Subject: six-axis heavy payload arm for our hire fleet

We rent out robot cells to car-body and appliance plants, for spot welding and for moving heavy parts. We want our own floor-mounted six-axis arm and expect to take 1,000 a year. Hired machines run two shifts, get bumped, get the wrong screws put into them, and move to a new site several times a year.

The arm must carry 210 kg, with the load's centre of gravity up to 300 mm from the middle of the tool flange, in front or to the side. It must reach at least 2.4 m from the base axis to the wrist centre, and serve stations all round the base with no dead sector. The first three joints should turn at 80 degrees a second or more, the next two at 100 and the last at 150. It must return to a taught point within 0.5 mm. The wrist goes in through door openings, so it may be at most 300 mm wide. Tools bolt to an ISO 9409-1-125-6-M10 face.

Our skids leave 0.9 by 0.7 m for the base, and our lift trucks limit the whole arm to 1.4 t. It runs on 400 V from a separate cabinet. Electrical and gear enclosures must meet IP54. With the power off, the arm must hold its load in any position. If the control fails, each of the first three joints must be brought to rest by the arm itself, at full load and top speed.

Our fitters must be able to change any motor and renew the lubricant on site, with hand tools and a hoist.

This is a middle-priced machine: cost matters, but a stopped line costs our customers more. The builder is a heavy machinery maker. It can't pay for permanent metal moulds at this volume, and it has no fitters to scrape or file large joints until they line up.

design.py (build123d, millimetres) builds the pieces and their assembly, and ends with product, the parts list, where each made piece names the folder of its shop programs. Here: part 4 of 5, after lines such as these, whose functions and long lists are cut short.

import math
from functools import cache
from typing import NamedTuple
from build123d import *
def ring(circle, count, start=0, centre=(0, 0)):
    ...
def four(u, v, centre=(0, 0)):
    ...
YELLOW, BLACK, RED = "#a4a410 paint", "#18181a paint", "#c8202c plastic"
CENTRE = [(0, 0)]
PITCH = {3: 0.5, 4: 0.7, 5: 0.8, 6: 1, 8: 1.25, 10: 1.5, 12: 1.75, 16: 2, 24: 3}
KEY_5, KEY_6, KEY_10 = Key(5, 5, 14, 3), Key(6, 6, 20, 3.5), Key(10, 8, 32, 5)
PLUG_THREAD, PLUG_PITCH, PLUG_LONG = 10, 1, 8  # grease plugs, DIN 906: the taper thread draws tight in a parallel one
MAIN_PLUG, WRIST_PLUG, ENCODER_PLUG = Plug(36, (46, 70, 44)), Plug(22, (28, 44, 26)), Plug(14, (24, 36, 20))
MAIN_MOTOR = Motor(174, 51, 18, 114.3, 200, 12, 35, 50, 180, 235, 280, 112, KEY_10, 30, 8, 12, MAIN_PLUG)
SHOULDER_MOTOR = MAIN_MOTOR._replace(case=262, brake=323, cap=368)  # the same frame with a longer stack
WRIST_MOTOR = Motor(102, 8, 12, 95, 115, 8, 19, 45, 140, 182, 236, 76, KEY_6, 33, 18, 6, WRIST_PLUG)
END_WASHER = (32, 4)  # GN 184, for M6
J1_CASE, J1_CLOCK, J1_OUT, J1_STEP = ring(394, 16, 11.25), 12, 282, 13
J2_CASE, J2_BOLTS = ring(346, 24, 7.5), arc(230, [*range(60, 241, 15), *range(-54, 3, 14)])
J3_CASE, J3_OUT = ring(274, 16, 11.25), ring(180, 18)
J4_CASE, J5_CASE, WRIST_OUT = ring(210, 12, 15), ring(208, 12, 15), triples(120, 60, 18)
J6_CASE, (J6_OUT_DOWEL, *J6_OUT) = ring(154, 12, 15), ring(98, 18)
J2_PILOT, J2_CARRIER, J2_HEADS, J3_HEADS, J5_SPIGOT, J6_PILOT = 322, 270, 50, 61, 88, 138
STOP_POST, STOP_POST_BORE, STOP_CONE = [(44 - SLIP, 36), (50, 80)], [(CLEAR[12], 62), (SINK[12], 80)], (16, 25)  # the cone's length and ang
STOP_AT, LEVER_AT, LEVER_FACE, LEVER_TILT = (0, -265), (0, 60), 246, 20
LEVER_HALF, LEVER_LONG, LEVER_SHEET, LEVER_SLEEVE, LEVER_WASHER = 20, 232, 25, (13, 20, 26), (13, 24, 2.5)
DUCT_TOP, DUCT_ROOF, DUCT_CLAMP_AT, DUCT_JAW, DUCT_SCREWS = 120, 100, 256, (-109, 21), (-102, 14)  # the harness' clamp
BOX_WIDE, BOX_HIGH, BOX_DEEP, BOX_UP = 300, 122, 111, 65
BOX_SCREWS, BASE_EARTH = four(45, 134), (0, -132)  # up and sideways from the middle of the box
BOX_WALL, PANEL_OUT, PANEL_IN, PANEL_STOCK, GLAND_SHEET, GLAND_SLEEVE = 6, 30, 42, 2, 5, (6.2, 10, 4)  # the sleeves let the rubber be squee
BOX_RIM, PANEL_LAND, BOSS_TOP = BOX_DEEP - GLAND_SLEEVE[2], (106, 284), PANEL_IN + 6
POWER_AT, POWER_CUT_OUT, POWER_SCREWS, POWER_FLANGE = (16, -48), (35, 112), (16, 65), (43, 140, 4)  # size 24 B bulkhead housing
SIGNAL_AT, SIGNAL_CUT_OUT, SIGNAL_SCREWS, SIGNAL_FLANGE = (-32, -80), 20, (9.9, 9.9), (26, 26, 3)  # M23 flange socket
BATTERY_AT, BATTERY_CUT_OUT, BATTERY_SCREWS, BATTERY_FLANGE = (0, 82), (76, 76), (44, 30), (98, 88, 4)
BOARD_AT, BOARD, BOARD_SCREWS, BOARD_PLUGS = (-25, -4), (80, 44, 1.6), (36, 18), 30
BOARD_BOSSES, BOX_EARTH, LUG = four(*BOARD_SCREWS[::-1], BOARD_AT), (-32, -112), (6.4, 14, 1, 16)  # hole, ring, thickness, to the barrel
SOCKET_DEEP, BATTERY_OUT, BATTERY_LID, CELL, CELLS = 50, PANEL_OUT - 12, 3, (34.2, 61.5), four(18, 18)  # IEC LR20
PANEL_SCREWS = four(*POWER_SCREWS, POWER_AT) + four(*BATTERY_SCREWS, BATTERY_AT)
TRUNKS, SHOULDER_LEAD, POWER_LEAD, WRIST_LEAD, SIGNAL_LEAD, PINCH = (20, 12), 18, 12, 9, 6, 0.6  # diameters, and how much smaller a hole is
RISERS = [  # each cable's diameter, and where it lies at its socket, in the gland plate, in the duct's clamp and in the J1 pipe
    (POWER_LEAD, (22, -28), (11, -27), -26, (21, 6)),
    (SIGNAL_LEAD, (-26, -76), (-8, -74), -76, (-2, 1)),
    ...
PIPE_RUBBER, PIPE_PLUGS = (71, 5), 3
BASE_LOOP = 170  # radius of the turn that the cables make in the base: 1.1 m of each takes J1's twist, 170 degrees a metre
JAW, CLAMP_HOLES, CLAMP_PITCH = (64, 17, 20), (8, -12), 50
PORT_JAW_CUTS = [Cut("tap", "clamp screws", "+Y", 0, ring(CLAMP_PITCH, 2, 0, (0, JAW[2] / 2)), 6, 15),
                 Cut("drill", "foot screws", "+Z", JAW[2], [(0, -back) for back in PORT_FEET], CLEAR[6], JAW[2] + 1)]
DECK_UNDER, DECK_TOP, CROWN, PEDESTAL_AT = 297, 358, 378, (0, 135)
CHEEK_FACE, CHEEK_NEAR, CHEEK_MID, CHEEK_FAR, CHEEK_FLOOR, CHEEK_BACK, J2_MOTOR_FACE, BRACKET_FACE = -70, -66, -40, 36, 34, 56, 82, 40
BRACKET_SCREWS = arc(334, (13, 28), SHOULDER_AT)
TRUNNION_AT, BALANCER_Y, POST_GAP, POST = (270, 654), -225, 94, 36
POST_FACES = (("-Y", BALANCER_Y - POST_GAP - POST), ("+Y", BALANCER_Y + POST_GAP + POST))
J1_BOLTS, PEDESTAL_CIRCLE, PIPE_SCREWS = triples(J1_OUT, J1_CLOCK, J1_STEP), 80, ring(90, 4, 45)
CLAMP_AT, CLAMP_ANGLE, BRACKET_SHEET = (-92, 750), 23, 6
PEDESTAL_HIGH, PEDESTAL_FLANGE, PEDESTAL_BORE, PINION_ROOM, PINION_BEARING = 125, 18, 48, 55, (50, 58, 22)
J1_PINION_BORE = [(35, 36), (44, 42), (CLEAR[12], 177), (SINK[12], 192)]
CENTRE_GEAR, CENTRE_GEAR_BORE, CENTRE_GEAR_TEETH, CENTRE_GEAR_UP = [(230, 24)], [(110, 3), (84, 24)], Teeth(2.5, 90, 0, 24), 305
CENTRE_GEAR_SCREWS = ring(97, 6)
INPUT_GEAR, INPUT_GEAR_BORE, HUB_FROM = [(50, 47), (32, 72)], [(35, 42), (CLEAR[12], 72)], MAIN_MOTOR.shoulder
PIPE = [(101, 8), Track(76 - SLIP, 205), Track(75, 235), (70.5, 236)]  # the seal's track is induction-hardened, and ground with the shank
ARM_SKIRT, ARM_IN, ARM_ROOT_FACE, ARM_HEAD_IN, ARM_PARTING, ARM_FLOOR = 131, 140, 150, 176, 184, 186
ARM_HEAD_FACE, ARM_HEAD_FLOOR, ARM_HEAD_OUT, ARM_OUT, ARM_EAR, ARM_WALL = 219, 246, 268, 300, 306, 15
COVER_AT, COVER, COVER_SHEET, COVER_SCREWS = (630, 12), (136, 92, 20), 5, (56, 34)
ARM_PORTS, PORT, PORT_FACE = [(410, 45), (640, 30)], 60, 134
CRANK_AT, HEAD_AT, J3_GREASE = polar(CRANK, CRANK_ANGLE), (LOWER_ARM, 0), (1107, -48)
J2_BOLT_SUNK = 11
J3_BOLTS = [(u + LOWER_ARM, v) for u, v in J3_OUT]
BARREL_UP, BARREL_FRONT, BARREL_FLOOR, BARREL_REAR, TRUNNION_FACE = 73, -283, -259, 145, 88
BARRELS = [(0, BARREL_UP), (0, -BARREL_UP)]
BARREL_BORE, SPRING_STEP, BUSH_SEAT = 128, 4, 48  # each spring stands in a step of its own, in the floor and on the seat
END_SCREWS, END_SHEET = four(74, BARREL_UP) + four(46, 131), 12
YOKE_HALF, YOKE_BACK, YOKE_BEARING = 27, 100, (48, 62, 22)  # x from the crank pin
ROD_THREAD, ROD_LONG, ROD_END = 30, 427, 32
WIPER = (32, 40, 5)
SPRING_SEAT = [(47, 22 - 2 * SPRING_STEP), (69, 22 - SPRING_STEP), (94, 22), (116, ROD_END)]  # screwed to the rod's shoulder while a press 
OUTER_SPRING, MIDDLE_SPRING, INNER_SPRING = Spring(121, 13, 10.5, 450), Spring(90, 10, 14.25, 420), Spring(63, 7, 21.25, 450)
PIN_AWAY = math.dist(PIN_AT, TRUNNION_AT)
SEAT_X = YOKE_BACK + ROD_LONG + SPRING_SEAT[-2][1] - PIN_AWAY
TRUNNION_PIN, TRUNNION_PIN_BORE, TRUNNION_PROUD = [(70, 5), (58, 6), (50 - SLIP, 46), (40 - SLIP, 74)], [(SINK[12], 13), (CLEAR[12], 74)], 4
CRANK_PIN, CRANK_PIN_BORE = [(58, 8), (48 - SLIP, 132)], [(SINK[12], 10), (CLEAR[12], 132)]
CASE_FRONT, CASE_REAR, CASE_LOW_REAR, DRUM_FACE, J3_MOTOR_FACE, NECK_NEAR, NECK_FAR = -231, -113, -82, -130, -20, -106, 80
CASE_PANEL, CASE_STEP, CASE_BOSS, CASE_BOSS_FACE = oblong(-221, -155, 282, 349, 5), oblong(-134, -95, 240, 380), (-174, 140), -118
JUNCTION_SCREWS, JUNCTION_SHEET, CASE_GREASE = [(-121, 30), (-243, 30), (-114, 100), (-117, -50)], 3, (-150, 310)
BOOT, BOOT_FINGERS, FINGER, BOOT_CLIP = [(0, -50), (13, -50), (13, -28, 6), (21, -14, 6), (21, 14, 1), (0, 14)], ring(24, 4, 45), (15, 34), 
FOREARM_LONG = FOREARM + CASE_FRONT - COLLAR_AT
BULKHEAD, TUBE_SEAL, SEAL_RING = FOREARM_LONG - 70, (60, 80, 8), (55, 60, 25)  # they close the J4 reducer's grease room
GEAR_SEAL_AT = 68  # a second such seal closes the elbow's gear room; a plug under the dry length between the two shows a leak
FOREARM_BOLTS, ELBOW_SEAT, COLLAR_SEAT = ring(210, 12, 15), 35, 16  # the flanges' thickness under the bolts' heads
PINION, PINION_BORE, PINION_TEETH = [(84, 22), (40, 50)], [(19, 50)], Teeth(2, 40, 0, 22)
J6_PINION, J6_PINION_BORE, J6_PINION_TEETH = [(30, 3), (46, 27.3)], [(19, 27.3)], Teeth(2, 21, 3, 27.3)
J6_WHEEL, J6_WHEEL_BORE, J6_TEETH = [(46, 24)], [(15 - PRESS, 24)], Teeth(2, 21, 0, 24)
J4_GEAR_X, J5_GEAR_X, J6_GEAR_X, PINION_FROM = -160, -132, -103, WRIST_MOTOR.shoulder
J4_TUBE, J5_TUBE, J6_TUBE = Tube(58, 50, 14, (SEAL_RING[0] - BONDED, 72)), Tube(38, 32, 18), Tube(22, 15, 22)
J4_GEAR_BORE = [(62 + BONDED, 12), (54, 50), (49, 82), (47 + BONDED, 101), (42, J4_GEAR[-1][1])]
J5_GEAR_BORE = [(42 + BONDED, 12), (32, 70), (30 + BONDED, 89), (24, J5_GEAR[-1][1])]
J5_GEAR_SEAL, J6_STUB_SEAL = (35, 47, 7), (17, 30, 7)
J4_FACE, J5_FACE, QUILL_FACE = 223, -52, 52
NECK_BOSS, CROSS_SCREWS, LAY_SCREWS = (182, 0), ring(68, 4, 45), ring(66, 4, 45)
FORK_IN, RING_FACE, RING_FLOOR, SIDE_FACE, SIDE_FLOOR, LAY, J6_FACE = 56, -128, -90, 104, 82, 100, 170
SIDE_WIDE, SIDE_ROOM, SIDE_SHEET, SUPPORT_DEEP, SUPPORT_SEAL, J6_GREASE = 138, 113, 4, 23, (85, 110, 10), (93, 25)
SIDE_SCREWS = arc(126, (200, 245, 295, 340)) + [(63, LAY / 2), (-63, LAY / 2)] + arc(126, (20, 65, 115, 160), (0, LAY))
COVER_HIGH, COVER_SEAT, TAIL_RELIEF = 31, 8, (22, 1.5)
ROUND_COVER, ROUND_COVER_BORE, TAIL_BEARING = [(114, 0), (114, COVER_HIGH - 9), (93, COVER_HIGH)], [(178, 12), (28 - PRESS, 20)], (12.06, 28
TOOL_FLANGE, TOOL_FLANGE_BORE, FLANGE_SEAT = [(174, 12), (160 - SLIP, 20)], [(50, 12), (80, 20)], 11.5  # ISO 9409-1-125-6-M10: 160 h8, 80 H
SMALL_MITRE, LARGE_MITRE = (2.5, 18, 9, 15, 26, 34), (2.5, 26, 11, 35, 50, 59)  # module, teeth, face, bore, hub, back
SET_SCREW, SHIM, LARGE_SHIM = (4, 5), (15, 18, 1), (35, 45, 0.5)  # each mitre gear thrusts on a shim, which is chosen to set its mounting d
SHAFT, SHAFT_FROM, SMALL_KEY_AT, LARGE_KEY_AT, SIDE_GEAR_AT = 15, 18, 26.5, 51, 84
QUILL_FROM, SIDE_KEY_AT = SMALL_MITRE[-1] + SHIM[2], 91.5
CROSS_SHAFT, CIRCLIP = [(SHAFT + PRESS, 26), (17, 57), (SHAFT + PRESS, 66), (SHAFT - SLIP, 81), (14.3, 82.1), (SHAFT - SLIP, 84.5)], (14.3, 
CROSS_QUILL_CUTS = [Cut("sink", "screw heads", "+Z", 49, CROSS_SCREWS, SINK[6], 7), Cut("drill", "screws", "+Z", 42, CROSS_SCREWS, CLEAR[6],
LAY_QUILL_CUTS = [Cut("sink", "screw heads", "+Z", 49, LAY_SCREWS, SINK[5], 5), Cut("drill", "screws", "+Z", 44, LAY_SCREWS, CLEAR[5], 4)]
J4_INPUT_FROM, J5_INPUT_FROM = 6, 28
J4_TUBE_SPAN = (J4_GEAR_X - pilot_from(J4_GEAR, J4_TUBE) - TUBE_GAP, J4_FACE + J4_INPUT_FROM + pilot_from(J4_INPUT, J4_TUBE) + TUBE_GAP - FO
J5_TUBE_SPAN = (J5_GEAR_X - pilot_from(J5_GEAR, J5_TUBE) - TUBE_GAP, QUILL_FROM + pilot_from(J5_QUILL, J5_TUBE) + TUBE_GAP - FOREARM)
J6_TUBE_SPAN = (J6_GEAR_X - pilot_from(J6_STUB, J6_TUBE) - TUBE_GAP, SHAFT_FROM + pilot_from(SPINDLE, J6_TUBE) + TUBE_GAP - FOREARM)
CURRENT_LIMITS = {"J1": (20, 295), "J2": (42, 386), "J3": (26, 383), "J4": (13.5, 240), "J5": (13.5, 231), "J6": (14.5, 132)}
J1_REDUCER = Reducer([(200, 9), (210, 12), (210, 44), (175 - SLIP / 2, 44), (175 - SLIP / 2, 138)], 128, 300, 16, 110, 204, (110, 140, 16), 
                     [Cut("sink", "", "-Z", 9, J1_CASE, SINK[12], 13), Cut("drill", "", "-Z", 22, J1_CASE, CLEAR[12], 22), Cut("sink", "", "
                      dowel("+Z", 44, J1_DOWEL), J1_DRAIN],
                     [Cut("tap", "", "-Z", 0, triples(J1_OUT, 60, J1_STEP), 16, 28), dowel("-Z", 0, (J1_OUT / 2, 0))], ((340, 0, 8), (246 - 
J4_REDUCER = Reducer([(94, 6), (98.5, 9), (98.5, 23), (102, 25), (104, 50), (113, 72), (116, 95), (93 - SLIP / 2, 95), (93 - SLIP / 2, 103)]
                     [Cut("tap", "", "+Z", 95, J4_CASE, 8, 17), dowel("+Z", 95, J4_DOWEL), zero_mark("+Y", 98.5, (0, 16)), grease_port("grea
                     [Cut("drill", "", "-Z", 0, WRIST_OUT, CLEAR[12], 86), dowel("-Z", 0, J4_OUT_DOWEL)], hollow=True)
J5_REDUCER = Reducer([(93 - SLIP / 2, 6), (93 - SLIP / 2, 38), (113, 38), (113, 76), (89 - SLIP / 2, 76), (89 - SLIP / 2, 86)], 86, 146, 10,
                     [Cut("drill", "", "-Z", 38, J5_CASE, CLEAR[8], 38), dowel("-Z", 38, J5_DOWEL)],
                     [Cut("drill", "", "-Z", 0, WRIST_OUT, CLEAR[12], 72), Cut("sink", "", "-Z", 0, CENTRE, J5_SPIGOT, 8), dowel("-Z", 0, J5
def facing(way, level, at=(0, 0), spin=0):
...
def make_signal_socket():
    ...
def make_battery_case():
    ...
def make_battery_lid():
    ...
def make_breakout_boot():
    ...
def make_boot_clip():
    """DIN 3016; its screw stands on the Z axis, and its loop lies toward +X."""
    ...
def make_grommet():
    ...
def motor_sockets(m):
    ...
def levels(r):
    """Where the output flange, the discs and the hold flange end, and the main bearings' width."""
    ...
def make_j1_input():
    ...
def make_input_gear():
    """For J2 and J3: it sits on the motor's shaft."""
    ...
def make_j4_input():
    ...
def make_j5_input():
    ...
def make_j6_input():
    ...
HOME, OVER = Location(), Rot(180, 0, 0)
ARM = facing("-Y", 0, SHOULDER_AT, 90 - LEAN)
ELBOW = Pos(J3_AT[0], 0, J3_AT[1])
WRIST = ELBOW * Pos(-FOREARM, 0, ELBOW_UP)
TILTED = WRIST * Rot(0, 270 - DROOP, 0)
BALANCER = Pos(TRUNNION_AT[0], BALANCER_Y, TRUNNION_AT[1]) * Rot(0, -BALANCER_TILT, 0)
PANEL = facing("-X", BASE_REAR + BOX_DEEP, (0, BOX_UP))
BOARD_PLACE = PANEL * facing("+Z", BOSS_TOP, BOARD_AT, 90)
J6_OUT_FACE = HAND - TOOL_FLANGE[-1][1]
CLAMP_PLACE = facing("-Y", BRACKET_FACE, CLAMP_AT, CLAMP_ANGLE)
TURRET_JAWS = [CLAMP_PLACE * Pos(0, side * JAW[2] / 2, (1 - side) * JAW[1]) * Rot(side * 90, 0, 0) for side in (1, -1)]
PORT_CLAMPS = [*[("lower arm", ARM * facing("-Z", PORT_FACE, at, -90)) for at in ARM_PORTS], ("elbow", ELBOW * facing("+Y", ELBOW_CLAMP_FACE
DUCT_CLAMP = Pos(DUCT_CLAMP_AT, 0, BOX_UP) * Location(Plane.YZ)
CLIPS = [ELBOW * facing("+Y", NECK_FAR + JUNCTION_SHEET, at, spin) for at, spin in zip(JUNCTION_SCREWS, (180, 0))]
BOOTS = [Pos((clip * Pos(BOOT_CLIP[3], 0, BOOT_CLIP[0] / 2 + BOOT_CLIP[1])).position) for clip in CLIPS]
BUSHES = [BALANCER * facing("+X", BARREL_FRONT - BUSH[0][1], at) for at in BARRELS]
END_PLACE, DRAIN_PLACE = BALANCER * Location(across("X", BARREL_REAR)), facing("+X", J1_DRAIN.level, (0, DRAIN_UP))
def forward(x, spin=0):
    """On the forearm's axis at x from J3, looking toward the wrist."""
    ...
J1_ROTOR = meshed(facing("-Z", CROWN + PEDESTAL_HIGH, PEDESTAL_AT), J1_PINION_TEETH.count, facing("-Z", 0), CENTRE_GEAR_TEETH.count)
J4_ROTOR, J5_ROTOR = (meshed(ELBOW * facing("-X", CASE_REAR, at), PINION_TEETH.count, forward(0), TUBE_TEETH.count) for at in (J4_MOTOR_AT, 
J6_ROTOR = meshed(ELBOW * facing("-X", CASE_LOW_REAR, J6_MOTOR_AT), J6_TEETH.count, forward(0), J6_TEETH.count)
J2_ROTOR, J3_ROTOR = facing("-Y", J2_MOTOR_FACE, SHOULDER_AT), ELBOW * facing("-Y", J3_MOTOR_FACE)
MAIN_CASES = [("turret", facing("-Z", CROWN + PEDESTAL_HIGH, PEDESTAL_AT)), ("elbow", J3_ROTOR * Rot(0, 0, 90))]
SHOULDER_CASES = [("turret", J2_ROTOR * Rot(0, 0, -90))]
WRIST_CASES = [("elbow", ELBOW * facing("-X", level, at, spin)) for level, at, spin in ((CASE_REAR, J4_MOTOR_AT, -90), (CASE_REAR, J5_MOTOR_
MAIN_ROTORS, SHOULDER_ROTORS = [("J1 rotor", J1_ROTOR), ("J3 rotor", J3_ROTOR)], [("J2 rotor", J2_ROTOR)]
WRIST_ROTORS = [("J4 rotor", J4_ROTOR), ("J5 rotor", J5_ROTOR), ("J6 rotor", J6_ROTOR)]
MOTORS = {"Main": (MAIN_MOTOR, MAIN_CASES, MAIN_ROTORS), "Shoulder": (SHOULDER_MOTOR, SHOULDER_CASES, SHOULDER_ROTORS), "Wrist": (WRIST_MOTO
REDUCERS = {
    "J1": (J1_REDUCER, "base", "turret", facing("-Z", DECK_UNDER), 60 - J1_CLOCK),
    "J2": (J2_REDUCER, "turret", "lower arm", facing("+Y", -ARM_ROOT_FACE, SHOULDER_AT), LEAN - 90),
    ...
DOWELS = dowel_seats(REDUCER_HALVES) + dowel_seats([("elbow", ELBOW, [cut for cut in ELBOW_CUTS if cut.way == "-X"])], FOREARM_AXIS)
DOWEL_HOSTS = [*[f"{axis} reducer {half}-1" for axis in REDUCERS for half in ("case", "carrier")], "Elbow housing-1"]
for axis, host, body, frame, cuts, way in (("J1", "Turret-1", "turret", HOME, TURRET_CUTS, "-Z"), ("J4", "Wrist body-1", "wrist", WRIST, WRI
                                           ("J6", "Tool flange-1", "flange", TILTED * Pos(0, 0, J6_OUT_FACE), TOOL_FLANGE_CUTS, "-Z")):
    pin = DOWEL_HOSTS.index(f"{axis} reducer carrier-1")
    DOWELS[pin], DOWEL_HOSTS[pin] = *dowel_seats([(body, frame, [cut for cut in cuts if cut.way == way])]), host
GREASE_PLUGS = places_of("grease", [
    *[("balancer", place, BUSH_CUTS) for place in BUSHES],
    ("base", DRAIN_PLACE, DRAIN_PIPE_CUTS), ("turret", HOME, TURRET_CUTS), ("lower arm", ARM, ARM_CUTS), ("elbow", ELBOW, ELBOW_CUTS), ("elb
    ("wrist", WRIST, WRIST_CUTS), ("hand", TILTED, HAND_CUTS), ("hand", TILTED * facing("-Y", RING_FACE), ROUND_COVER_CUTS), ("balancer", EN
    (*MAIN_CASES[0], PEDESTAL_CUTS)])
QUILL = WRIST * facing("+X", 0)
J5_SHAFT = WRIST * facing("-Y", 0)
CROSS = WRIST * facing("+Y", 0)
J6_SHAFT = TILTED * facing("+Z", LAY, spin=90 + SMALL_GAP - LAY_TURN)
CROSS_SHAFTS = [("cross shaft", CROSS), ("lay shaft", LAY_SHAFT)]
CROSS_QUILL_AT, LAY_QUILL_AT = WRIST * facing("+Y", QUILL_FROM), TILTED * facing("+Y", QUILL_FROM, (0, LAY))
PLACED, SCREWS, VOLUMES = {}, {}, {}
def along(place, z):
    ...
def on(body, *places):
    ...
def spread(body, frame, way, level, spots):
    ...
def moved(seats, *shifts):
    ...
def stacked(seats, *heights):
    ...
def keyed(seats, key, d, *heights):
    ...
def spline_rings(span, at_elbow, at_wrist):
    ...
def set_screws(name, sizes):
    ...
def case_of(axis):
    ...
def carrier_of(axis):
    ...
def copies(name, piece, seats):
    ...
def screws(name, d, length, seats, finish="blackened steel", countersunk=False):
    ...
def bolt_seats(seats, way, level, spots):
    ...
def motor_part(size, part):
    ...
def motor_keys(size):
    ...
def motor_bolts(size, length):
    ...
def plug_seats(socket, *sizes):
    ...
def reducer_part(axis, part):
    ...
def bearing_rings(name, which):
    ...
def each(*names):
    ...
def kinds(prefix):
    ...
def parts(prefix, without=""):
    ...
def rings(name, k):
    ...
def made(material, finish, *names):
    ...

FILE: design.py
def stud(d, length, fine=0):
    return {"male": True, "d": d, "pitch": fine or PITCH[d], "from": [0, 0, 0], "to": [0, 0, -length]}


def pressed(host, *guests):
    return [[guest, host, "press"] for guest in guests]


def hinge(name, carrier, body, place, span=None):
    return {"name": name, "type": "hinge", "on": carrier, "moves": body, "at": place.position, "axis": Plane(place).z_dir, **({"range": span} if span else {})}


def others_braked(axis):
    """The wrist's gears are a differential: its axes move together in any pose, but each range is given with the others held"""
    return {"after": {other: 0 for other in REDUCERS if other != axis}}


def geared(follower, driver, ratio, *between):
    return {"follows": follower, "drive": driver, "ratio": ratio, "between": list(between)}


def reduced(follower, axis, ratio, part="crankshaft"):
    return {**geared(follower, axis, ratio, f"{axis} reducer input-1", f"{axis} reducer {part}-1"), "unit": True}


def drive(joint, size, k, rated, speed):
    peak = round(math.prod(CURRENT_LIMITS[joint]), -2)
    return {"joint": joint, "by": [f"{size} motor stator-{k}", f"{size} motor rotor-{k}"], "rated": rated, "peak": peak, "speed": speed, "brake": True}


def frame_of(copy):
    name, _, k = copy.rpartition("-")
    return Plane(PLACED[name][int(k) - 1][1])


def spline_tooth(name, steps, tube):
    return Plane(PLACED[name][0][1] * Pos((tube.spline - 1) / 2, 0, steps[-1][1] - tube.engaged / 2))

def put(what, travel, way=None):
    """All copies of a piece, or those listed, come along their own z: from above it, or from below if travel is negative."""
    names = each(what) if isinstance(what, str) else what
    return {"put": names, "from": (way or frame_of(names[0]).z_dir) * math.copysign(1, travel), "travel": abs(travel)}


def between_flanges(name, travel):
    """The forearm's bolts come in from the side, and then along it."""
    axis = Plane(forward(0)).origin
    sides = {copy: Vector(0, *tuple(frame_of(copy).origin - axis)[1:]) for copy in each(name)}
    return [{"put": [copy], "path": [frame_of(copy).z_dir * travel, side]} for copy, side in sides.items()]


def key_step(what):
    names = each(what) if isinstance(what, str) else what
    return put(names, 12, frame_of(names[0]).x_dir)


def group(name, travel, steps, way=None):
    return [{"group": name, "steps": steps}, put(["@" + name], travel, way or frame_of(steps[0]["put"][0]).z_dir)]


def motor_steps(size, k, travel, *pinion):
    name, count = f"{size} motor", len(MOTORS[size][1])
    own = lambda names: names[(k - 1) * len(names) // count:k * len(names) // count]
    motor = [copy for kind in kinds(name) for copy in own(each(kind))]
    return [*group(f"{name} {k}", -travel, [{"put": motor}, key_step([f"{name} key-{k}"]), *pinion]), put(own(each(f"{name} bolt")), 40)]


def dowel_steps(name):
    """A reducer or a link gets its dowels on the bench."""
    return [put([pin], 12) for pin, host in zip(each("Dowel"), DOWEL_HOSTS) if host.startswith(name)]


def reducer_steps(axis, travel, *more, without=""):
    return group(f"{axis} reducer", travel, [{"put": parts(f"{axis} reducer", without)}, *dowel_steps(f"{axis} reducer"), *more])


def clamp_steps(k):
    """A port jaw on its pad, and the jaw that closes it."""
    feet, across_jaws = (each(name)[2 * k - 2:2 * k] for name in ("Port foot screw", "Port clamp screw"))
    return [put([f"Port jaw-{k}"], 20), put(feet, 40), put([f"Clamp jaw-{k + 2}"], -20), put(across_jaws, 40)]


def mitre_steps(copy, keys, travel):
    k = each("Large mitre gear", "Small mitre gear").index(copy) + 1
    return [put([each("Large shim", "Shim")[k - 1]], travel), key_step(keys), put([copy], travel), put([f"Set screw-{k}"], 8)]


def shaft_steps(name):
    """One of the elbow's three shafts gets its bearings and its O-ring."""
    axis = name.split()[0]
    return [{"put": [f"{name}-1"]}, put(rings(name, 1), 160), put(rings(f"{axis} front", 1), 90), put([f"{axis} spline O ring-1"], 45)]


def quill_steps(name, k, *first):
    steps = [{"put": [f"{name} quill-1"]}, *first, put(rings(name, 1), -20), put([f"Cross shaft-{k}"], 80), put(rings(name, 2), 40),
             *mitre_steps(f"Small mitre gear-{k + 1}", [f"Cross key-{2 * k - 1}", f"Cross key-{2 * k}"], -30)]
    return [*group(f"{name} quill", 100, steps), put(f"{name} quill screw", 70)]


def via(body, frame, point, way):
    start = (frame * Pos(*point)).position
    return [body, start, ((frame * Pos(*point) * Pos(*way)).position - start).normalized()]


def cable(d, *through):
    return {"d": d, "finish": "black rubber", "through": list(through)}


def plug_end(m, case, socket, side):
    body, place = case
    _, length, height = (m.plug, ENCODER_PLUG)[socket].size
    return via(body, place * motor_sockets(m)[socket], (0, side * length / 2, height / 2), (0, -side, 0))


def riser(k):
    """From a socket's back through the gland plate and the duct's clamp, once round the base and up the J1 pipe; it twists between the clamp and the pipe's plug."""
    _, socket, gland, side, at = RISERS[k]
    level = 92 + 0.8 * side
    return [via("base", PANEL, (*socket, SOCKET_DEEP), (0, 0, 1)), via("base", PANEL, (*gland, BOX_RIM), (0, 0, 1)), via("base", PANEL, (*gland, BOX_DEEP), (0, 0, 1)),
            *[via("base", DUCT_CLAMP, (side, 0, end * JAW[2] / 2), (0, 0, -1)) for end in (1, -1)],
            via("base", HOME, (0, -BASE_LOOP, level + 10), (-1, 0, 0)), via("base", HOME, (-BASE_LOOP, 0, level), (0, 1, 0)),
            via("base", HOME, (at[0] - 76, at[1] + 102, level - 8), (1, -0.2, 0.15)), via("base", HOME, (*at, 165), (0, 0, 1)), via("turret", HOME, (*at, CROWN + 12), (0, 0, 1))]


def finger(boot, k):
    """Where a lead leaves the power boot (0) or the signal boot (1)."""
    return via("elbow", BOOTS[boot], (*BOOT_FINGERS[k], FINGER[1]), (0, 0, 1))


def earth_lead(k, up, *between):
    """From the power socket's earth terminal to a lug."""
    lug = via("base", PLACED["Earth lug"][k][1], (0, LUG[3] + 3, 3), (0, -1, 0))
    return cable(4, via("base", PANEL, (up, POWER_AT[1] - 50, SOCKET_DEEP), (0, 0, 1)), *between, lug) | {"finish": "#7fb020 plastic"}


def trunk(k):
    """Through the turret's clamp, in a loop to the lower arm, inside it to the next clamp, and in an arch to the elbow's clamp and a boot.
    Loop and arch last the whole of J2 and J3."""
    side = CLAMP_HOLES[k]
    (x0, y0), (x1, y1) = [(x, y + side) for x, y in ARM_PORTS]
    clamp = PORT_CLAMPS[2][1]
    return [
        via("turret", CLAMP_PLACE, (side, -20, JAW[1]), (0, 1, 0)),
        via("turret", CLAMP_PLACE, (side, 20, JAW[1]), (0, 1, 0)),
        via("lower arm", ARM, (505, -side - 15, -155), (1, 0, 0)),
        via("lower arm", ARM, (590 + side, -side / 2 - 15, -68), (0, 0, 1)),
        via("lower arm", ARM, (500, side / 2 + 15, 15 + side), (-1, 0.35, 0)),
        via("lower arm", ARM, (x0, y0, PORT_FACE - JAW[2] - 4), (0, 0, 1)),
        via("lower arm", ARM, (x0, y0, ARM_IN + 24), (0, 0, 1)),
        via("lower arm", ARM, ((x0 + x1) / 2, (y0 + y1) / 2, 265), (1, 0, 0)),
        via("lower arm", ARM, (x1, y1, ARM_IN + 24), (0, 0, -1)),
        via("lower arm", ARM, (x1, y1, PORT_FACE - JAW[2] - 4), (0, 0, -1)),
        via("lower arm", ARM, (x1 - 10, y1 + 15, -210), (0, 0, -1)),
        via("elbow", clamp, (side, 0, JAW[2] + 40), (0, 0, -1)),
        via("elbow", clamp, (side, 0, -4), (0, 0, -1)),
        via("elbow", ELBOW, (104 + side, 72, -88 - side / 2), (-0.6, -0.15, -1)),
        via("elbow", ELBOW, (10, 72, -132 - side), (-1, 0.2, 0)),
        via("elbow", ELBOW, (-85, 108 - side, -108 + side / 2), (-1, 0.1, 0.3)),
        via("elbow", BOOTS[k], (0, 0, BOOT[0][1]), (0, 0, 1)),
    ]


if __name__ == "__main__":
    assembly = Compound(children=[
        *copies("Base", make_base(), on("base", HOME)),  # Base
        *copies("Stop damper", make_damper(), on("base", damper_place(-1), damper_place(1))),  # Stop damper
        *copies("Stop lever", make_stop_lever(), on("stop lever", along(lever_place(1), (LEVER_SLEEVE[2] - LEVER_SHEET) / 2))),  # Stop lever
        *copies("Lever sleeve", sleeve(*LEVER_SLEEVE[:2], 0, LEVER_SLEEVE[2]), on("base", lever_place(1))),  # Lever sleeve
        *copies("Lever washer", sleeve(*LEVER_WASHER[:2], 0, LEVER_WASHER[2]), stacked(PLACED["Lever sleeve"], LEVER_SLEEVE[2])),  # Lever washer
        *screws("Lever screw", 12, 50, stacked(PLACED["Lever washer"], LEVER_WASHER[2])),  # Lever screw
        *copies("Stop post", make_stop_post(), spread("turret", HOME, "-Z", DECK_UNDER + STOP_POST[0][1], [STOP_AT])),  # Stop post
        *copies("Elbow stop post", make_stop_post(), spread("elbow", ELBOW, "-Y", CASE_BOSS_FACE + STOP_POST[0][1], [CASE_BOSS])),  # Elbow stop post
        *screws("Stop screw", 12, 80, stacked(PLACED["Stop post"] + PLACED["Elbow stop post"], STOP_POST_BORE[0][1])),  # Stop screw
        *copies("Duct jaw", make_duct_jaw(), on("base", along(DUCT_CLAMP * OVER, -JAW[2] / 2))),  # Duct jaw
        *copies("Duct strap", make_duct_strap(), on("base", along(DUCT_CLAMP, -JAW[2] / 2))),  # Duct strap
        *screws("Duct screw", 6, 60, spread("base", HOME, "+Z", DUCT_TOP - 7, [(DUCT_CLAMP_AT, y) for y in DUCT_SCREWS])),  # Duct screw
        *copies("Gland plate", make_gland_plate(), on("base", along(PANEL, BOX_DEEP - GLAND_SHEET))),  # Gland plate
        *copies("Gland sleeve", sleeve(*GLAND_SLEEVE[:2], 0, GLAND_SLEEVE[2]), spread("base", PANEL, "+Z", BOX_RIM, [*BOX_SCREWS, BASE_EARTH])),  # Gland sleeve
        *copies("Connector box", make_connector_box(), on("base", PANEL)),  # Connector box
        *screws("Box screw", 6, 90, spread("base", PANEL, "-Z", PANEL_OUT, BOX_SCREWS)),  # Box screw
        *copies("Earth lug", make_earth_lug(), on("base", PANEL * facing("-Z", BOX_RIM, BASE_EARTH, 180), PANEL * facing("+Z", BOSS_TOP, BOX_EARTH, -90))),  # Earth lug
        *screws("Base earth screw", 6, 16, stacked(PLACED["Earth lug"][:1], LUG[2]), "zinc steel"),  # Base earth screw
        *screws("Box earth screw", 6, 10, stacked(PLACED["Earth lug"][1:], LUG[2]), "zinc steel"),  # Box earth screw
        *copies("Power socket", make_power_socket(), spread("base", PANEL, "+Z", 0, [POWER_AT])),  # Power socket
        *copies("Signal socket", make_signal_socket(), spread("base", PANEL, "+Z", 0, [SIGNAL_AT])),  # Signal socket
        *screws("Signal socket screw", 3, 8, spread("base", PANEL, "-Z", PANEL_OUT - SIGNAL_FLANGE[2], four(*SIGNAL_SCREWS, SIGNAL_AT))),  # Signal socket screw
        *copies("Battery case", make_battery_case(), spread("base", PANEL, "+Z", 0, [BATTERY_AT])),  # Battery case
        *copies("Power socket gasket", gasket_ring(POWER_CUT_OUT), PLACED["Power socket"]),  # Power socket gasket
        *copies("Signal socket gasket", gasket_ring(SIGNAL_CUT_OUT), PLACED["Signal socket"]),  # Signal socket gasket
        *copies("Battery case gasket", gasket_ring(BATTERY_CUT_OUT), PLACED["Battery case"]),  # Battery case gasket
        *screws("Panel screw", 4, 10, spread("base", PANEL, "-Z", PANEL_OUT - POWER_FLANGE[2], PANEL_SCREWS)),  # Panel screw
        *copies("Backup cell", sleeve(0, CELL[0], 0, CELL[1]), spread("base", PANEL * Pos(*BATTERY_AT), "+Z", BATTERY_OUT, CELLS)),  # Backup cell
        *copies("Battery lid", make_battery_lid(), spread("base", PANEL, "-Z", BATTERY_OUT, [BATTERY_AT])),  # Battery lid
        *screws("Battery lid screw", 4, 12, spread("base", PANEL, "-Z", BATTERY_OUT - BATTERY_LID, [BATTERY_AT])),  # Battery lid screw
        *copies("Battery board", make_battery_board(), on("base", BOARD_PLACE)),  # Battery board
        *screws("Board screw", 3, 6, spread("base", PANEL, "+Z", BOSS_TOP + BOARD[2], BOARD_BOSSES)),  # Board screw
        *reducer_part("J1", "case"),  # J1 reducer case
        *reducer_part("J1", "carrier"),  # J1 reducer carrier
        *reducer_part("J1", "main bearing"),  # J1 reducer main bearing
        *reducer_part("J1", "cycloid disc"),  # J1 reducer cycloid disc
        *reducer_part("J1", "crankshaft"),  # J1 reducer crankshaft
        *reducer_part("J1", "input bearing"),  # J1 reducer input bearing
        *reducer_part("J1", "lip seal"),  # J1 reducer lip seal
        *reducer_part("J1", "O ring"),  # J1 reducer O ring
        *copies("J1 reducer input", make_j1_input(), on("centre gear", REDUCERS["J1"][3])),  # J1 reducer input
        *copies("J1 reducer pipe seal", sleeve(PIPE[2][0] - 1.5, 100, J1_REDUCER.length, J1_REDUCER.case[-1][1]), case_of("J1")),  # J1 reducer pipe seal
        *screws("J1 case bolt", 12, 40, bolt_seats(case_of("J1"), "-Z", 22, J1_CASE)),  # J1 case bolt
        *copies("Drain pipe", make_drain_pipe(), on("base", DRAIN_PLACE)),  # Drain pipe
        *copies("Centre gear", make_centre_gear(), on("centre gear", Pos(0, 0, CENTRE_GEAR_UP))),  # Centre gear
        *screws("Centre gear screw", 6, 30, spread("centre gear", HOME, "+Z", CENTRE_GEAR_UP + CENTRE_GEAR_TEETH.end, CENTRE_GEAR_SCREWS)),  # Centre gear screw
        *copies("Turret", make_turret(), on("turret", HOME)),  # Turret
        *screws("J1 carrier bolt", 16, 90, spread("turret", HOME, "+Z", CROWN - 16, J1_BOLTS)),  # J1 carrier bolt
        *copies("Cable pipe", make_cable_pipe(), on("turret", facing("-Z", CROWN + PIPE[0][1]))),  # Cable pipe
        *copies("Pipe plug", make_pipe_plug(), on("turret", *[Pos(0, 0, CROWN + PIPE[0][1] - k * PIPE_RUBBER[1]) for k in range(PIPE_PLUGS, 0, -1)])),  # Pipe plug
        *screws("Pipe screw", 5, 16, spread("turret", HOME, "+Z", CROWN + PIPE[0][1], PIPE_SCREWS)),  # Pipe screw
        *copies("Pedestal", make_pedestal(), spread("turret", HOME, "-Z", CROWN + PEDESTAL_HIGH, [PEDESTAL_AT])),  # Pedestal
        *screws("Pedestal bolt", 10, 120, spread("turret", HOME, "+Z", CROWN + PEDESTAL_HIGH - 20, ring(PEDESTAL_CIRCLE, 4, 45, PEDESTAL_AT))),  # Pedestal bolt
        *motor_part("Main", "case"),  # Main motor case
        *motor_part("Main", "stator"),  # Main motor stator
        *motor_part("Main", "rotor"),  # Main motor rotor
        *motor_part("Main", "bearing"),  # Main motor bearing
        *motor_part("Main", "brake"),  # Main motor brake
        *motor_part("Main", "encoder"),  # Main motor encoder
        *motor_part("Main", "encoder board"),  # Main motor encoder board
        *motor_part("Main", "O ring"),  # Main motor O ring
        *motor_keys("Main"),  # Main motor key
        *motor_bolts("Main", 35),  # Main motor bolt
        *motor_part("Shoulder", "case"),  # Shoulder motor case
        *motor_part("Shoulder", "stator"),  # Shoulder motor stator
        *motor_part("Shoulder", "rotor"),  # Shoulder motor rotor
        *motor_part("Shoulder", "bearing"),  # Shoulder motor bearing
        *motor_part("Shoulder", "brake"),  # Shoulder motor brake
        *motor_part("Shoulder", "encoder"),  # Shoulder motor encoder
        *motor_part("Shoulder", "encoder board"),  # Shoulder motor encoder board
        *motor_part("Shoulder", "O ring"),  # Shoulder motor O ring
        *motor_keys("Shoulder"),  # Shoulder motor key
        *motor_bolts("Shoulder", 35),  # Shoulder motor bolt
        *copies("J1 pinion", make_j1_pinion(), on("J1 rotor", along(J1_ROTOR, HUB_FROM))),  # J1 pinion
        *screws("J1 draw bolt", 12, 160, stacked(PLACED["J1 pinion"], J1_PINION_BORE[2][1])),  # J1 draw bolt
        *copies("Pinion bearing", sleeve(*PINION_BEARING[:2], -PINION_BEARING[2], 0), stacked(PLACED["Pedestal"], PEDESTAL_HIGH + 5)),  # Pinion bearing
        *copies("Cable bracket", make_cable_bracket(), on("turret", facing("-Y", BRACKET_FACE + BRACKET_SHEET))),  # Cable bracket
        *screws("Bracket screw", 8, 20, spread("turret", HOME, "+Y", BRACKET_FACE + BRACKET_SHEET, BRACKET_SCREWS)),  # Bracket screw
        *copies("Clamp jaw", make_clamp_jaw(), on("turret", *TURRET_JAWS) + moved(PORT_CLAMPS, Pos(0, JAW[1], JAW[2]) * OVER)),  # Clamp jaw
        *screws("Clamp screw", 6, 40, spread("turret", CLAMP_PLACE, "+Z", 2 * JAW[1], ring(CLAMP_PITCH, 2))),  # Clamp screw
        *copies("Port jaw", make_port_jaw(), PORT_CLAMPS),  # Port jaw
        *screws("Port foot screw", 6, 30, bolt_seats(PORT_CLAMPS, "+Z", JAW[2], PORT_JAW_CUTS[1].spots)),  # Port foot screw
        *screws("Port clamp screw", 6, 30, bolt_seats(PORT_CLAMPS, "+Y", JAW[1], PORT_JAW_CUTS[0].spots)),  # Port clamp screw
        *copies("Bumper", make_bumper(), on("turret", *bumper_places())),  # Bumper
        *reducer_part("J2", "case"),  # J2 reducer case
        *reducer_part("J2", "carrier"),  # J2 reducer carrier
        *reducer_part("J2", "main bearing"),  # J2 reducer main bearing
        *reducer_part("J2", "cycloid disc"),  # J2 reducer cycloid disc
        *reducer_part("J2", "crankshaft"),  # J2 reducer crankshaft
        *reducer_part("J2", "lip seal"),  # J2 reducer lip seal
        *reducer_part("J2", "O ring"),  # J2 reducer O ring
        *copies("J2 reducer input", make_input_gear(), on("J2 rotor", along(J2_ROTOR, HUB_FROM))),  # J2 reducer input
        *screws("J2 case bolt", 12, 50, bolt_seats(case_of("J2"), "-Z", J2_HEADS, J2_CASE)),  # J2 case bolt
        *copies("Lower arm", make_lower_arm(), on("lower arm", ARM)),  # Lower arm
        *screws("J2 carrier bolt", 16, 50, spread("lower arm", ARM, "+Z", ARM_FLOOR - J2_BOLT_SUNK, J2_BOLTS), YELLOW),  # J2 carrier bolt
        *copies("Grommet", make_grommet(), spread("lower arm", ARM, "+Z", ARM_IN - 3, ARM_PORTS)),  # Grommet
        *copies("Arm cover", make_arm_cover(), spread("lower arm", ARM, "+Z", ARM_OUT + 2, [COVER_AT])),  # Arm cover
        *screws("Arm cover screw", 5, 12, spread("lower arm", ARM, "+Z", ARM_OUT + 2 + COVER_SHEET, four(*COVER_SCREWS, COVER_AT)), YELLOW, countersunk=True),  # Arm cover screw
        *copies("Balancer housing", make_balancer_housing(), on("balancer", BALANCER)),  # Balancer housing
        *copies("Bush", make_bush(), on("balancer", *BUSHES)),  # Bush
        *copies("Wiper", sleeve(WIPER[0] - PINCH, WIPER[1] + PINCH, 0, WIPER[2]), PLACED["Bush"]),  # Wiper
        *copies("End plate", make_end_plate(), on("balancer", END_PLACE)),  # End plate
        *screws("End plate screw", 10, 25, spread("balancer", BALANCER, "+X", BARREL_REAR + END_SHEET, END_SCREWS), countersunk=True),  # End plate screw
        *copies("Yoke", make_yoke(), on("rods", BALANCER * Pos(-PIN_AWAY, 0, 0))),  # Yoke
        *copies("Yoke bearing", sleeve(*YOKE_BEARING[:2], 0, YOKE_BEARING[2]), stacked(spread("rods", BALANCER, "+Y", 0, [(-PIN_AWAY, 0)]), 0, -YOKE_BEARING[2])),  # Yoke bearing
        *copies("Rod", make_rod(), spread("rods", BALANCER, "+X", YOKE_BACK - ROD_THREAD - PIN_AWAY, BARRELS)),  # Rod
        *copies("Spring seat", make_spring_seat(), spread("rods", BALANCER, "+X", SEAT_X - SPRING_SEAT[-2][1], BARRELS)),  # Spring seat
        *copies("Outer spring", make_spring(OUTER_SPRING), spread("balancer", BALANCER, "+X", BARREL_FLOOR, BARRELS)),  # Outer spring
        *copies("Middle spring", make_spring(MIDDLE_SPRING), spread("balancer", BALANCER, "+X", BARREL_FLOOR - SPRING_STEP, BARRELS)),  # Middle spring
        *copies("Inner spring", make_spring(INNER_SPRING), spread("balancer", BALANCER, "+X", BARREL_FLOOR - 2 * SPRING_STEP, BARRELS)),  # Inner spring
        *bearing_rings("Trunnion", "outer"),  # Trunnion bearing outer ring
        *bearing_rings("Trunnion", "inner"),  # Trunnion bearing inner ring
        *copies("Trunnion pin", make_trunnion_pin(), on("balancer", *[along(facing(way, level, TRUNNION_AT), TRUNNION_PROUD) * OVER for way, level in POST_FACES])),  # Trunnion pin
        *screws("Trunnion screw", 12, 80, on("balancer", *[along(facing(way, level, TRUNNION_AT), TRUNNION_PROUD - TRUNNION_PIN_BORE[0][1]) for way, level in POST_FACES]), YELLOW),  # Trunnion screw
        *copies("Crank pin", make_crank_pin(), spread("lower arm", ARM, "-Z", ARM_EAR, [CRANK_AT])),  # Crank pin
        *screws("Crank pin screw", 12, 140, spread("lower arm", ARM, "+Z", ARM_EAR - CRANK_PIN_BORE[0][1], [CRANK_AT])),  # Crank pin screw
        *reducer_part("J3", "case"),  # J3 reducer case
        *reducer_part("J3", "carrier"),  # J3 reducer carrier
        *reducer_part("J3", "main bearing"),  # J3 reducer main bearing
        *reducer_part("J3", "cycloid disc"),  # J3 reducer cycloid disc
        *reducer_part("J3", "crankshaft"),  # J3 reducer crankshaft
        *reducer_part("J3", "lip seal"),  # J3 reducer lip seal
        *reducer_part("J3", "O ring"),  # J3 reducer O ring
        *copies("J3 reducer input", make_input_gear(), on("J3 rotor", along(J3_ROTOR, HUB_FROM))),  # J3 reducer input
        *screws("Input draw bolt", 12, 55, stacked(SHOULDER_ROTORS + MAIN_ROTORS[1:], HUB_FROM + INPUT_GEAR[-1][1])),  # Input draw bolt
        *screws("J3 case bolt", 12, 50, bolt_seats(case_of("J3"), "-Z", J3_HEADS, J3_CASE)),  # J3 case bolt
        *screws("J3 carrier bolt", 12, 35, spread("lower arm", ARM, "+Z", ARM_HEAD_FLOOR - 12, J3_BOLTS), YELLOW),  # J3 carrier bolt
        *copies("Elbow housing", make_elbow_housing(), on("elbow", ELBOW)),  # Elbow housing
        *copies("Junction plate", make_junction_plate(), on("elbow", ELBOW * facing("-Y", NECK_FAR + JUNCTION_SHEET))),  # Junction plate
        *copies("Breakout boot", make_breakout_boot(), on("elbow", *BOOTS)),  # Breakout boot
        *copies("Boot clip", make_boot_clip(), on("elbow", *CLIPS)),  # Boot clip
        *screws("Junction screw", 5, 12, stacked(PLACED["Boot clip"], 2 * BOOT_CLIP[1]) + spread("elbow", ELBOW, "+Y", NECK_FAR + JUNCTION_SHEET, JUNCTION_SCREWS[2:])),  # Junction screw
        *motor_part("Wrist", "case"),  # Wrist motor case
        *motor_part("Wrist", "stator"),  # Wrist motor stator
        *motor_part("Wrist", "rotor"),  # Wrist motor rotor
        *motor_part("Wrist", "bearing"),  # Wrist motor bearing
        *motor_part("Wrist", "brake"),  # Wrist motor brake
        *motor_part("Wrist", "encoder"),  # Wrist motor encoder
        *motor_part("Wrist", "encoder board"),  # Wrist motor encoder board
        *motor_part("Wrist", "O ring"),  # Wrist motor O ring
        *motor_keys("Wrist"),  # Wrist motor key
        *motor_bolts("Wrist", 25),  # Wrist motor bolt
        *copies("Power plug", make_plug(MAIN_PLUG), plug_seats(0, "Main", "Shoulder")),  # Power plug
        *copies("Wrist plug", make_plug(WRIST_PLUG), plug_seats(0, "Wrist")),  # Wrist plug
        *copies("Encoder plug", make_plug(ENCODER_PLUG), plug_seats(1, *MOTORS)),  # Encoder plug
        *copies("Wrist pinion", make_wrist_pinion(), on("J4 rotor", along(J4_ROTOR, PINION_FROM + PINION[-1][1]) * OVER) + on("J5 rotor", along(J5_ROTOR, PINION_FROM))),  # Wrist pinion
        *copies("J6 pinion", make_j6_pinion(), on("J6 rotor", along(J6_ROTOR, PINION_FROM))),  # J6 pinion
        *copies("End washer", make_end_washer(), stacked(WRIST_ROTORS[:2], PINION_FROM + PINION[-1][1]) + stacked(WRIST_ROTORS[2:], PINION_FROM + J6_PINION[-1][1])),  # End washer
        *screws("Pinion screw", 6, 40, stacked(PLACED["End washer"][:2], END_WASHER[1]), countersunk=True),  # Pinion screw
        *screws("J6 pinion screw", 6, 18, stacked(PLACED["End washer"][2:], END_WASHER[1]), countersunk=True),  # J6 pinion screw
        *copies("J4 gear", make_j4_gear(), on("J4 shaft", forward(J4_GEAR_X))),  # J4 gear
        *copies("J5 gear", make_j5_gear(), on("J5 gear", forward(J5_GEAR_X))),  # J5 gear
        *copies("J6 wheel", make_j6_wheel(), on("J6 gear", forward(J6_GEAR_X))),  # J6 wheel
        *copies("J6 stub", make_j6_stub(), on("J6 gear", forward(J6_GEAR_X))),  # J6 stub
        *bearing_rings("J4 gear", "outer"),  # J4 gear bearing outer ring
        *bearing_rings("J4 gear", "inner"),  # J4 gear bearing inner ring
        *bearing_rings("J5 gear", "outer"),  # J5 gear bearing outer ring
        *bearing_rings("J5 gear", "inner"),  # J5 gear bearing inner ring
        *bearing_rings("J6 stub", "outer"),  # J6 stub bearing outer ring
        *bearing_rings("J6 stub", "inner"),  # J6 stub bearing inner ring
        *bearing_rings("J4 front", "outer"),  # J4 front bearing outer ring
        *bearing_rings("J4 front", "inner"),  # J4 front bearing inner ring
        *bearing_rings("J5 front", "outer"),  # J5 front bearing outer ring
        *bearing_rings("J5 front", "inner"),  # J5 front bearing inner ring
        *bearing_rings("J6 front", "outer"),  # J6 front bearing outer ring
        *bearing_rings("J6 front", "inner"),  # J6 front bearing inner ring
        *copies("J4 gear seal", make_shaft_seal(TUBE_SEAL), on("elbow", forward(CASE_FRONT - GEAR_SEAL_AT))),  # J4 gear seal
        *copies("J5 gear seal", make_shaft_seal(J5_GEAR_SEAL), stacked(PLACED["J4 gear"], J4_GEAR_BORE[-2][1] - J5_GEAR_SEAL[2])),  # J5 gear seal
        *copies("J6 stub seal", make_shaft_seal(J6_STUB_SEAL), stacked(PLACED["J5 gear"], J5_GEAR_BORE[-2][1] - J6_STUB_SEAL[2])),  # J6 stub seal

        *copies("J4 spline O ring", make_spline_ring(J4_TUBE), spline_rings(J4_TUBE_SPAN, "J4 shaft", "J4 shaft")),  # J4 spline O ring
        *copies("J5 spline O ring", make_spline_ring(J5_TUBE), spline_rings(J5_TUBE_SPAN, "J5 gear", "J5 shaft")),  # J5 spline O ring
        *copies("J6 spline O ring", make_spline_ring(J6_TUBE), spline_rings(J6_TUBE_SPAN, "J6 gear", "J6 shaft")),  # J6 spline O ring
        *copies("Stub key", make_key(KEY_5), keyed(PLACED["J6 stub"], KEY_5, SHAFT, J6_TEETH.end / 2)),  # Stub key
        *copies("Forearm", make_forearm(), on("elbow", forward(CASE_FRONT))),  # Forearm
        *screws("Forearm bolt", 12, 55, spread("elbow", forward(CASE_FRONT), "+Z", ELBOW_SEAT, FOREARM_BOLTS), YELLOW),  # Forearm bolt
        *copies("J4 tube", make_drive_tube(J4_TUBE, J4_TUBE_SPAN), on("J4 shaft", forward(J4_TUBE_SPAN[0]))),  # J4 tube
        *copies("Seal ring", turned([SEAL_RING[1:]], [SEAL_RING[::2]]), on("J4 shaft", forward(J4_TUBE_SPAN[1] + J4_TUBE.land[1]))),  # Seal ring
        *copies("Tube seal", sleeve(*TUBE_SEAL[:2], -TUBE_SEAL[2], 0), stacked(PLACED["Forearm"], BULKHEAD - 1)),  # Tube seal
        *copies("J5 tube", make_drive_tube(J5_TUBE, J5_TUBE_SPAN), on("J5 gear", forward(J5_TUBE_SPAN[0]))),  # J5 tube
        *copies("J6 tube", make_drive_tube(J6_TUBE, J6_TUBE_SPAN), on("J6 gear", forward(J6_TUBE_SPAN[0]))),  # J6 tube
        *reducer_part("J4", "case"),  # J4 reducer case
        *reducer_part("J4", "carrier"),  # J4 reducer carrier
        *reducer_part("J4", "main bearing"),  # J4 reducer main bearing
        *reducer_part("J4", "cycloid disc"),  # J4 reducer cycloid disc
        *reducer_part("J4", "crankshaft"),  # J4 reducer crankshaft
        *reducer_part("J4", "input bearing"),  # J4 reducer input bearing
        *reducer_part("J4", "lip seal"),  # J4 reducer lip seal
        *reducer_part("J4", "O ring"),  # J4 reducer O ring
        *copies("J4 reducer input", make_j4_input(), on("J4 shaft", along(QUILL, J4_FACE + J4_INPUT_FROM))),  # J4 reducer input
        *screws("J4 case bolt", 8, 30, spread("elbow", forward(CASE_FRONT), "-Z", FOREARM_LONG - COLLAR_SEAT, J4_CASE), YELLOW),  # J4 case bolt
        *screws("J4 carrier bolt", 12, 100, bolt_seats(carrier_of("J4"), "+Z", levels(J4_REDUCER)[2], WRIST_OUT)),  # J4 carrier bolt
        *copies("Wrist body", make_wrist_body(), on("wrist", WRIST)),  # Wrist body
        *copies("J5 quill", make_j5_quill(), on("J5 shaft", along(QUILL, QUILL_FROM))),  # J5 quill
        *copies("Quill key", make_key(KEY_5), keyed(on("J5 shaft", QUILL), KEY_5, LARGE_MITRE[3], LARGE_KEY_AT)),  # Quill key
        *bearing_rings("Neck", "outer"),  # Neck bearing outer ring
        *bearing_rings("Neck", "inner"),  # Neck bearing inner ring
        *copies("J6 spindle", make_j6_spindle(), on("J6 shaft", along(QUILL, SHAFT_FROM))),  # J6 spindle
        *copies("Spindle key", make_key(KEY_5), keyed(on("J6 shaft", QUILL), KEY_5, SHAFT, SMALL_KEY_AT)),  # Spindle key
        *bearing_rings("Mitre", "outer"),  # Mitre bearing outer ring
        *bearing_rings("Mitre", "inner"),  # Mitre bearing inner ring
        *bearing_rings("Spindle", "outer"),  # Spindle bearing outer ring
        *bearing_rings("Spindle", "inner"),  # Spindle bearing inner ring
        *copies("Large mitre gear", make_mitre_gear(LARGE_MITRE), on("J5 shaft", QUILL) + on("J5 input", J5_SHAFT)),  # Large mitre gear
        *copies("Small mitre gear", make_mitre_gear(SMALL_MITRE), on("J6 shaft", QUILL) + CROSS_SHAFTS + on("J6 input", J6_SHAFT)),  # Small mitre gear
        *copies("Set screw", make_set_screw(*SET_SCREW), set_screws("Large mitre gear", LARGE_MITRE) + set_screws("Small mitre gear", SMALL_MITRE)),  # Set screw
        *copies("Shim", sleeve(*SHIM[:2], 0, SHIM[2]), stacked(PLACED["Small mitre gear"], SMALL_MITRE[-1])),  # Shim
        *copies("Large shim", sleeve(*LARGE_SHIM[:2], 0, LARGE_SHIM[2]), stacked(PLACED["Large mitre gear"], LARGE_MITRE[-1])),  # Large shim
        *reducer_part("J5", "case"),  # J5 reducer case
        *reducer_part("J5", "carrier"),  # J5 reducer carrier
        *reducer_part("J5", "main bearing"),  # J5 reducer main bearing
        *reducer_part("J5", "cycloid disc"),  # J5 reducer cycloid disc
        *reducer_part("J5", "crankshaft"),  # J5 reducer crankshaft
        *reducer_part("J5", "input bearing"),  # J5 reducer input bearing
        *reducer_part("J5", "lip seal"),  # J5 reducer lip seal
        *reducer_part("J5", "O ring"),  # J5 reducer O ring
        *copies("J5 reducer cover O ring", make_o_ring(*J5_REDUCER.cover_ring), case_of("J5")),  # J5 reducer cover O ring
        *copies("J5 reducer input", make_j5_input(), on("J5 input", along(J5_SHAFT, J5_INPUT_FROM))),  # J5 reducer input
        *copies("J5 reducer tail bearing", sleeve(*TAIL_BEARING, *[end for _, end in ROUND_COVER_BORE]), spread("hand", TILTED, "-Y", RING_FACE, CENTRE)),  # J5 reducer tail bearing
        *copies("J5 input key", make_key(KEY_5), keyed(on("J5 input", J5_SHAFT), KEY_5, LARGE_MITRE[3], LARGE_KEY_AT)),  # J5 input key
        *screws("J5 carrier bolt", 12, 85, bolt_seats(carrier_of("J5"), "+Z", levels(J5_REDUCER)[2], WRIST_OUT)),  # J5 carrier bolt
        *copies("Tilting housing", make_tilting_housing(), on("hand", TILTED)),  # Tilting housing
        *copies("Round cover", make_round_cover(), spread("hand", TILTED, "-Y", RING_FACE, CENTRE)),  # Round cover
        *screws("J5 case bolt", 8, 60, spread("hand", TILTED, "-Y", RING_FACE - COVER_SEAT, J5_CASE)),  # J5 case bolt
        *copies("Cross quill", make_cross_quill(), on("wrist", CROSS_QUILL_AT)),  # Cross quill
        *screws("Cross quill screw", 6, 35, spread("wrist", CROSS_QUILL_AT, "+Z", CROSS_QUILL_CUTS[1].level, CROSS_SCREWS)),  # Cross quill screw
        *copies("Lay quill", make_lay_quill(), on("hand", LAY_QUILL_AT)),  # Lay quill
        *screws("Lay quill screw", 5, 12, spread("hand", LAY_QUILL_AT, "+Z", LAY_QUILL_CUTS[1].level, LAY_SCREWS)),  # Lay quill screw
        *bearing_rings("Cross", "outer"),  # Cross bearing outer ring
        *bearing_rings("Cross", "inner"),  # Cross bearing inner ring
        *bearing_rings("Lay", "outer"),  # Lay bearing outer ring
        *bearing_rings("Lay", "inner"),  # Lay bearing inner ring
        *bearing_rings("Support", "outer"),  # Support bearing outer ring
        *bearing_rings("Support", "inner"),  # Support bearing inner ring
        *copies("Support seal", sleeve(*SUPPORT_SEAL[:2], 0, SUPPORT_SEAL[2]), on("hand", along(CROSS, SIDE_FLOOR - SUPPORT_DEEP))),  # Support seal
        *copies("Cross shaft", make_cross_shaft(), stacked(CROSS_SHAFTS, SHAFT_FROM)),  # Cross shaft
        *copies("Cross key", make_key(KEY_5), keyed(CROSS_SHAFTS, KEY_5, SHAFT, SMALL_KEY_AT, SIDE_KEY_AT)),  # Cross key
        *copies("Side gear", make_side_gear(), stacked(on("side gear", CROSS) + CROSS_SHAFTS[1:], SIDE_GEAR_AT)),  # Side gear
        *copies("Circlip", make_circlip(), stacked(CROSS_SHAFTS, SHAFT_FROM + CROSS_SHAFT[-3][1])),  # Circlip
        *copies("Side cover", make_side_cover(), spread("hand", TILTED, "-Y", SIDE_FACE + SIDE_SHEET, CENTRE)),  # Side cover
        *screws("Side cover screw", 5, 12, spread("hand", TILTED, "+Y", SIDE_FACE + SIDE_SHEET, SIDE_SCREWS)),  # Side cover screw
        *reducer_part("J6", "case"),  # J6 reducer case
        *reducer_part("J6", "carrier"),  # J6 reducer carrier
        *reducer_part("J6", "main bearing"),  # J6 reducer main bearing
        *reducer_part("J6", "cycloid disc"),  # J6 reducer cycloid disc
        *reducer_part("J6", "crankshaft"),  # J6 reducer crankshaft
        *reducer_part("J6", "input bearing"),  # J6 reducer input bearing
        *reducer_part("J6", "lip seal"),  # J6 reducer lip seal
        *reducer_part("J6", "O ring"),  # J6 reducer O ring
        *copies("J6 reducer input", make_j6_input(), on("J6 input", along(J6_SHAFT, SHAFT_FROM))),  # J6 reducer input
        *copies("J6 input key", make_key(KEY_5), keyed(on("J6 input", J6_SHAFT), KEY_5, SHAFT, SMALL_KEY_AT)),  # J6 input key
        *screws("J6 case bolt", 8, 40, bolt_seats(case_of("J6"), "-Z", 23, J6_CASE), YELLOW),  # J6 case bolt
        *copies("Tool flange", make_tool_flange(), on("flange", along(TILTED, J6_OUT_FACE))),  # Tool flange
        *screws("Flange bolt", 8, 25, spread("flange", TILTED, "+Z", J6_OUT_FACE + FLANGE_SEAT, J6_OUT)),  # Flange bolt
        *copies("Dowel", make_dowel(), DOWELS),  # Dowel
        *copies("Grease plug", make_set_screw(PLUG_THREAD, PLUG_LONG), GREASE_PLUGS),  # Grease plug
    ])

    # The controller's cabinet holds the breaker and fuses, the six amplifiers, the brake outputs and the two-channel stop circuit, which cuts the
    # amplifiers' supply and the brakes' together. Rails at the base:
    #   power socket: 3 x 400 V for each motor. Rated current, the amplifier's limit, and the contacts' rating: J1 16, 20 and 40 A; J2 28, 42 and 70 A;
    #   J3 16, 26 and 40 A, which keeps its reducer under its 10,100 N m; J4 and J5 6, 13.5 and 16 A; J6 6, 14.5 and 16 A.
    #   Brakes: 90 V DC, 0.5 A each
    #   signal socket: 5 V, 0.3 A and a serial pair for each encoder, which also reports its winding's thermistor
    #   battery case: 6 V, under 1 mA, through the battery board to the encoders' backup pins in the signal socket
    #   protective earth: from the power socket to a screw of its own in the box and in the base, and by a core of each power lead to its motor and link
    # Amplifier 1 and its brake: a 12 mm lead (4 x 4 + 2 x 0.75 mm2). Amplifier 2 and its brake: an 18 mm lead (4 x 10 + 2 x 0.75 mm2), which carries
    # 28 to 40 A in the bundle (IEC 60204-1). Their encoders: a 6 mm lead each.
    # Amplifiers 3 to 6 and their brakes: the 20 mm trunk to its boot, then a 12 or 9 mm lead each; their encoders: the 12 mm trunk, then 6 mm leads.
    cables = [
        cable(POWER_LEAD, *riser(0), via("turret", HOME, (80, 30, 570), (0.5, 0.2, 1)), plug_end(MAIN_MOTOR, MAIN_CASES[0], 0, 1)),
        cable(SIGNAL_LEAD, *riser(1), via("turret", HOME, (55, 15, 690), (0.1, 0.2, 1)), plug_end(MAIN_MOTOR, MAIN_CASES[0], 1, 1)),
        cable(SHOULDER_LEAD, *riser(2), via("turret", HOME, (-74, 62, 464), (-1, 1.1, 0.2)), plug_end(SHOULDER_MOTOR, SHOULDER_CASES[0], 0, 1)),
        cable(SIGNAL_LEAD, *riser(3), via("turret", HOME, (-72, 70, 440), (-1, 1.6, 0.2)), plug_end(SHOULDER_MOTOR, SHOULDER_CASES[0], 1, 1)),
        cable(TRUNKS[0], *riser(4), *trunk(0)),
        cable(TRUNKS[1], *riser(5), *trunk(1)),
        cable(POWER_LEAD, finger(0, 0), plug_end(MAIN_MOTOR, MAIN_CASES[1], 0, 1)),
        cable(SIGNAL_LEAD, finger(1, 0), plug_end(MAIN_MOTOR, MAIN_CASES[1], 1, 1)),
        cable(WRIST_LEAD, finger(0, 2), via("elbow", ELBOW, (-118, 97, 150), (1, 0, 1)), via("elbow", ELBOW, (-75, 95, 205), (0.6, -0.2, 1)), via("elbow", ELBOW, (-45, 42, 246), (0.3, -1, 0)),
              via("elbow", ELBOW, (-7, -78, 243), (0, -1, 0)), plug_end(WRIST_MOTOR, WRIST_CASES[0], 0, -1)),
        cable(SIGNAL_LEAD, finger(1, 2), via("elbow", ELBOW, (-140, 150, 160), (1, 0.3, 0.4)), via("elbow", ELBOW, (-40, 165, 195), (1, -0.1, 0.5)), via("elbow", ELBOW, (85, 55, 246), (0.3, -1, 0)),
              via("elbow", ELBOW, (101, -60, 246), (0, -1, 0)), plug_end(WRIST_MOTOR, WRIST_CASES[0], 1, -1)),
        cable(WRIST_LEAD, finger(0, 1), via("elbow", ELBOW, (-100, 118, 160), (1, 0, 0.9)), plug_end(WRIST_MOTOR, WRIST_CASES[1], 0, 1)),
        cable(SIGNAL_LEAD, finger(1, 1), via("elbow", ELBOW, (-140, 156, 148), (1, 0.3, 0.3)), via("elbow", ELBOW, (-20, 160, 180), (1, -0.2, 0.4)), plug_end(WRIST_MOTOR, WRIST_CASES[1], 1, 1)),
        cable(WRIST_LEAD, finger(0, 3), via("elbow", ELBOW, (-95, 94, 112), (1, -0.1, 0)), via("elbow", ELBOW, (-25, 72, 112), (1, -0.2, 0)), plug_end(WRIST_MOTOR, WRIST_CASES[2], 0, 1)),
        cable(SIGNAL_LEAD, finger(1, 3), via("elbow", ELBOW, (-140, 142, 136), (1, 0.3, 0.2)), via("elbow", ELBOW, (20, 130, 142), (1, -0.4, -0.1)),
              via("elbow", ELBOW, (95, 75, 126), (1, -1, 0)), plug_end(WRIST_MOTOR, WRIST_CASES[2], 1, 1)),
        cable(3, via("base", PANEL, (-14, BATTERY_AT[1] - 37.4, 74), (0, -1, 0)), via("base", BOARD_PLACE, (BOARD_PLUGS, 0, BOARD[2]), (0, 0, -1))),
        cable(3, via("base", BOARD_PLACE, (-BOARD_PLUGS, 0, BOARD[2]), (0, 0, 1)), via("base", PANEL, (-40, -56, 78), (-0.2, -1, 0)), via("base", PANEL, (-40, -77, SOCKET_DEEP), (0, 0, -1))),
        earth_lead(0, 6, via("base", PANEL, (3, -92, 84), (0, 0, 1))),
        earth_lead(1, 30, via("base", PANEL, (14, -110, 72), (-1, -0.5, -0.1))),
    ]

    IRON, GEAR_STEEL, SHAFT_STEEL, PIN_STEEL = "ductile iron", "case-hardening steel 16MnCr5", "hardened shaft steel", "alloy steel 42CrMo4"
    POWER_SOCKET = "bulkhead housing size 24 B with modular sockets, 500 V, 4 x 70 A, 8 x 40 A, 20 x 16 A and earth"
    SIGNAL_SOCKET, BATTERY_CASE = "M23 flange socket, 19 poles, 50 V 7 A", "sealed panel holder for 4 D cells in series, 6 V"
    PLUGS = ("Power plug", "Wrist plug", "Encoder plug")
    BUSH_PLUGS = each("Grease plug")[:len(BUSHES)]
    pieces = {
        **made(IRON, BLACK, "Base", "Pedestal"),
        **made(IRON, YELLOW, "Turret", "Lower arm", "Balancer housing", "Yoke", "Elbow housing", "Forearm", "Wrist body", "Tilting housing"),
